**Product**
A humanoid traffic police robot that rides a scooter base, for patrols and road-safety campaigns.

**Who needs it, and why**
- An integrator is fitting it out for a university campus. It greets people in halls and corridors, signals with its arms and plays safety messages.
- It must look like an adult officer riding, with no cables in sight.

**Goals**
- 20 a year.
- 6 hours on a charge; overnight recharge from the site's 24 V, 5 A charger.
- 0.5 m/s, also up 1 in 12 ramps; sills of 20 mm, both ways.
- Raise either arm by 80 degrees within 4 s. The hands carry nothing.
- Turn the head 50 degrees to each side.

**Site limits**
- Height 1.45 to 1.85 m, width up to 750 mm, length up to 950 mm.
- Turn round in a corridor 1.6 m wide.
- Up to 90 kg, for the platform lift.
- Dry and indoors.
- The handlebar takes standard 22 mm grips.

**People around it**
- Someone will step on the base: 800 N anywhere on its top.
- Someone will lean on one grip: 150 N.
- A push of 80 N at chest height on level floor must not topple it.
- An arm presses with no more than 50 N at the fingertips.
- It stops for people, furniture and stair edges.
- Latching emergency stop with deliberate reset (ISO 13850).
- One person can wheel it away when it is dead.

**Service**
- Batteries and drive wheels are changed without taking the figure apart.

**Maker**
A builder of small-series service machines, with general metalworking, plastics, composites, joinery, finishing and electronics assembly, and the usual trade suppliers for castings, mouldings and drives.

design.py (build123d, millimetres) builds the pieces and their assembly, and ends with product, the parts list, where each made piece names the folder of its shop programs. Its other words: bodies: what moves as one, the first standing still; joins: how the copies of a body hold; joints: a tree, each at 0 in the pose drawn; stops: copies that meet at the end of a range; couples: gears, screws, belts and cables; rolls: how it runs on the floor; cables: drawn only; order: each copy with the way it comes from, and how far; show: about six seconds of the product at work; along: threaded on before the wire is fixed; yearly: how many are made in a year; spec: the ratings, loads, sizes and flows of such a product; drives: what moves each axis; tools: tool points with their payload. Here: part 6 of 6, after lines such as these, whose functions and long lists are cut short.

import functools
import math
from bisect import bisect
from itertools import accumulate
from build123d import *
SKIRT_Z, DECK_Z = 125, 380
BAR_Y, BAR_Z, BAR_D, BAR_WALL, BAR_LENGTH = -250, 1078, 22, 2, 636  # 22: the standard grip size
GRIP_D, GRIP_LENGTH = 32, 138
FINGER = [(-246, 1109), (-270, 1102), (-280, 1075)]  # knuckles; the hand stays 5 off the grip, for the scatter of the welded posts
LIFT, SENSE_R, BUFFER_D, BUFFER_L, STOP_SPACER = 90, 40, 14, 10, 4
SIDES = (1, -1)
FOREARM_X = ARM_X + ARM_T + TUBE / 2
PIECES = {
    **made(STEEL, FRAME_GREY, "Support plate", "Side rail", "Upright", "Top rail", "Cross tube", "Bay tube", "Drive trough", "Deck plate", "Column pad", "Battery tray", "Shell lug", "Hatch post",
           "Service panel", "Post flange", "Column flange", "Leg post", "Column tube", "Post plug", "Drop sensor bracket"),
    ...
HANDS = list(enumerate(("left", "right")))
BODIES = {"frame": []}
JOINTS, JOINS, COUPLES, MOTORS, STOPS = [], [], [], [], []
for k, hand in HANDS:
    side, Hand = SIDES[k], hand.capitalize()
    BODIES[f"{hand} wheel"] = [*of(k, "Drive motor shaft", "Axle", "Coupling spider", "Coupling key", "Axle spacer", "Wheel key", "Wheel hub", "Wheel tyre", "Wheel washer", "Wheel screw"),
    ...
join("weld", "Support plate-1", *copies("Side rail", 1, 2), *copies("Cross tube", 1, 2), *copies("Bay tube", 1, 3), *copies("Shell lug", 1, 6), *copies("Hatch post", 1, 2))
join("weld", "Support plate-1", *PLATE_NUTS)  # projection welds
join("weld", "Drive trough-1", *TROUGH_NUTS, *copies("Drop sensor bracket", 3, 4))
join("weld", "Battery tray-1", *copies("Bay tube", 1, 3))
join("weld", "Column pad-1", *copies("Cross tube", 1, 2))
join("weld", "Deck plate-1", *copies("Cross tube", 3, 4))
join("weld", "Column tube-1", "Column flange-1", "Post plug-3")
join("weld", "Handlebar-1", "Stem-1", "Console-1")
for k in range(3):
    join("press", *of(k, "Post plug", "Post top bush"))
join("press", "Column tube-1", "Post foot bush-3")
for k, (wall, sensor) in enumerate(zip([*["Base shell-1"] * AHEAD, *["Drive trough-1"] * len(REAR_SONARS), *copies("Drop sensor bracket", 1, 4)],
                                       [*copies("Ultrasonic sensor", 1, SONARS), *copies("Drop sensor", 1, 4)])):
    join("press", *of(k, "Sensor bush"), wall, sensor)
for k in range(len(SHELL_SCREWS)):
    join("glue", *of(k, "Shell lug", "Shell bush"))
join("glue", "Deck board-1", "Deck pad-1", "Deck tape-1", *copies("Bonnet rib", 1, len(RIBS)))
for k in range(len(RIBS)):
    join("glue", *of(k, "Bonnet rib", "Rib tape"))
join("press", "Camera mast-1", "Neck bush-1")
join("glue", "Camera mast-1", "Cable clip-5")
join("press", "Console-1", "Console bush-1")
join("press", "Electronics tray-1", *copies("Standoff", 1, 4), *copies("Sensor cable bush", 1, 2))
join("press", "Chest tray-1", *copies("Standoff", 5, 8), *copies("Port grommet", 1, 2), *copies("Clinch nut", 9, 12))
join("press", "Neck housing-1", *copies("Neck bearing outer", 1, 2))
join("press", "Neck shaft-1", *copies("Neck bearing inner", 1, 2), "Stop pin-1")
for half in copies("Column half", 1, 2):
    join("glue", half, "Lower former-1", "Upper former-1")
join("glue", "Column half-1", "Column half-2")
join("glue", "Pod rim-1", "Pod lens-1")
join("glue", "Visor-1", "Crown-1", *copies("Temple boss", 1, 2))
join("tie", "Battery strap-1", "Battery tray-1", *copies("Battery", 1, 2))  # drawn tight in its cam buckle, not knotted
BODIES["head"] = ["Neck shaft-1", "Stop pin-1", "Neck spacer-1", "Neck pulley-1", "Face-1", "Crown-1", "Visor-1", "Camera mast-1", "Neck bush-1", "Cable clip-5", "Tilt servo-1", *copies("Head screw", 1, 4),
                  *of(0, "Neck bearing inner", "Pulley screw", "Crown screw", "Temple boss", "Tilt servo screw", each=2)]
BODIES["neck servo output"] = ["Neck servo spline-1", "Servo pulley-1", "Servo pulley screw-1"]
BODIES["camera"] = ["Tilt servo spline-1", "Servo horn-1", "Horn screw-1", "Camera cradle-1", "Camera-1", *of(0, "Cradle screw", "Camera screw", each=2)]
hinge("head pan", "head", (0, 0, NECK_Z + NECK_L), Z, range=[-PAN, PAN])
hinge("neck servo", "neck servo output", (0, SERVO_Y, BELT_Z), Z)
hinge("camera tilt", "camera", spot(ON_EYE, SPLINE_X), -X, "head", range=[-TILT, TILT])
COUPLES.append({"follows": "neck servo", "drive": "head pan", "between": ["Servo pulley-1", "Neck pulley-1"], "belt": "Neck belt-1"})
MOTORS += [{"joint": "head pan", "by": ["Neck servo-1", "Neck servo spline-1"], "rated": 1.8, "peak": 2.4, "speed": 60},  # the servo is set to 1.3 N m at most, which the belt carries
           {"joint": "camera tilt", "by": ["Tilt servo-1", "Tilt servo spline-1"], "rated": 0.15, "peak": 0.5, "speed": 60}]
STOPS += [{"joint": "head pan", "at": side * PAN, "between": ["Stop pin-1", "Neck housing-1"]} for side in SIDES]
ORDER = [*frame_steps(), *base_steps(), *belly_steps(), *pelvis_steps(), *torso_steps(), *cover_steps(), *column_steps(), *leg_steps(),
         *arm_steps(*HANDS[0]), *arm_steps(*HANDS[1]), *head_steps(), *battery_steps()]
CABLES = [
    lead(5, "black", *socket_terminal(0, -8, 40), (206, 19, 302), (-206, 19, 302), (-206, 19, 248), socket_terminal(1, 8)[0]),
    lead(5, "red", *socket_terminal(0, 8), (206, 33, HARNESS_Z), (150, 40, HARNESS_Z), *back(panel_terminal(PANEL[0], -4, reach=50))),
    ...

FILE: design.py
product = {
    "name": "Humanoid patrol robot on a scooter base",
    "yearly": 20,
    "pieces": PIECES,
    "bodies": BODIES,
    "joins": JOINS,
    "joints": JOINTS,
    "couples": COUPLES,
    "stops": STOPS,
    "drives": MOTORS,
    "tools": [{"on": f"{hand.capitalize()} hand-1", "at": [SIDES[k] * FOREARM_X, *FINGER[1]], "payload_kg": 0} for k, hand in HANDS],
    "rolls": {"along": [0, -1, 0], "wheels": [pair for k, hand in HANDS for pair in ([f"{hand} wheel", f"Wheel tyre-{k + 1}"], [f"{hand} castor wheel", f"Castor wheel-{k + 1}"])]},
    "cables": CABLES,
    "order": ORDER,
    "show": [{"move": {"roll": 500, "head pan": 55, "camera tilt": 15, "left shoulder": LIFT / 2}, "seconds": 1.5},
             {"move": {"head pan": 0, "camera tilt": 0, "left shoulder": LIFT, "right shoulder": LIFT / 2}, "seconds": 1.5},
             {"light": True, "move": {"head pan": -55, "camera tilt": -15, "left shoulder": LIFT / 2}, "seconds": 1.5},
             {"move": {"roll": 0, "head pan": 0, "camera tilt": 0, "left shoulder": 0, "right shoulder": 0}, "seconds": 1.5}],
    "spec": {"size": [660, None, 1640], "grams": 70000, "volts": 24, "watts": 220, "run_hours": 6,
             "loads": [{"on": "Handlebar-1", "newtons": 150, "way": [0, 0, -1], "at": [BAR_LENGTH / 2 - GRIP_LENGTH / 2, BAR_Y, BAR_Z]},  # a visitor leans on one grip
                       *[{"on": "Base shell-1", "newtons": 800, "way": [0, 0, -1], "at": at} for at in ([0, -220, DECK_Z], [0, -335, 379], [150, -400, 359])]]},  # or steps on the deck, its front edge or the bonnet
}
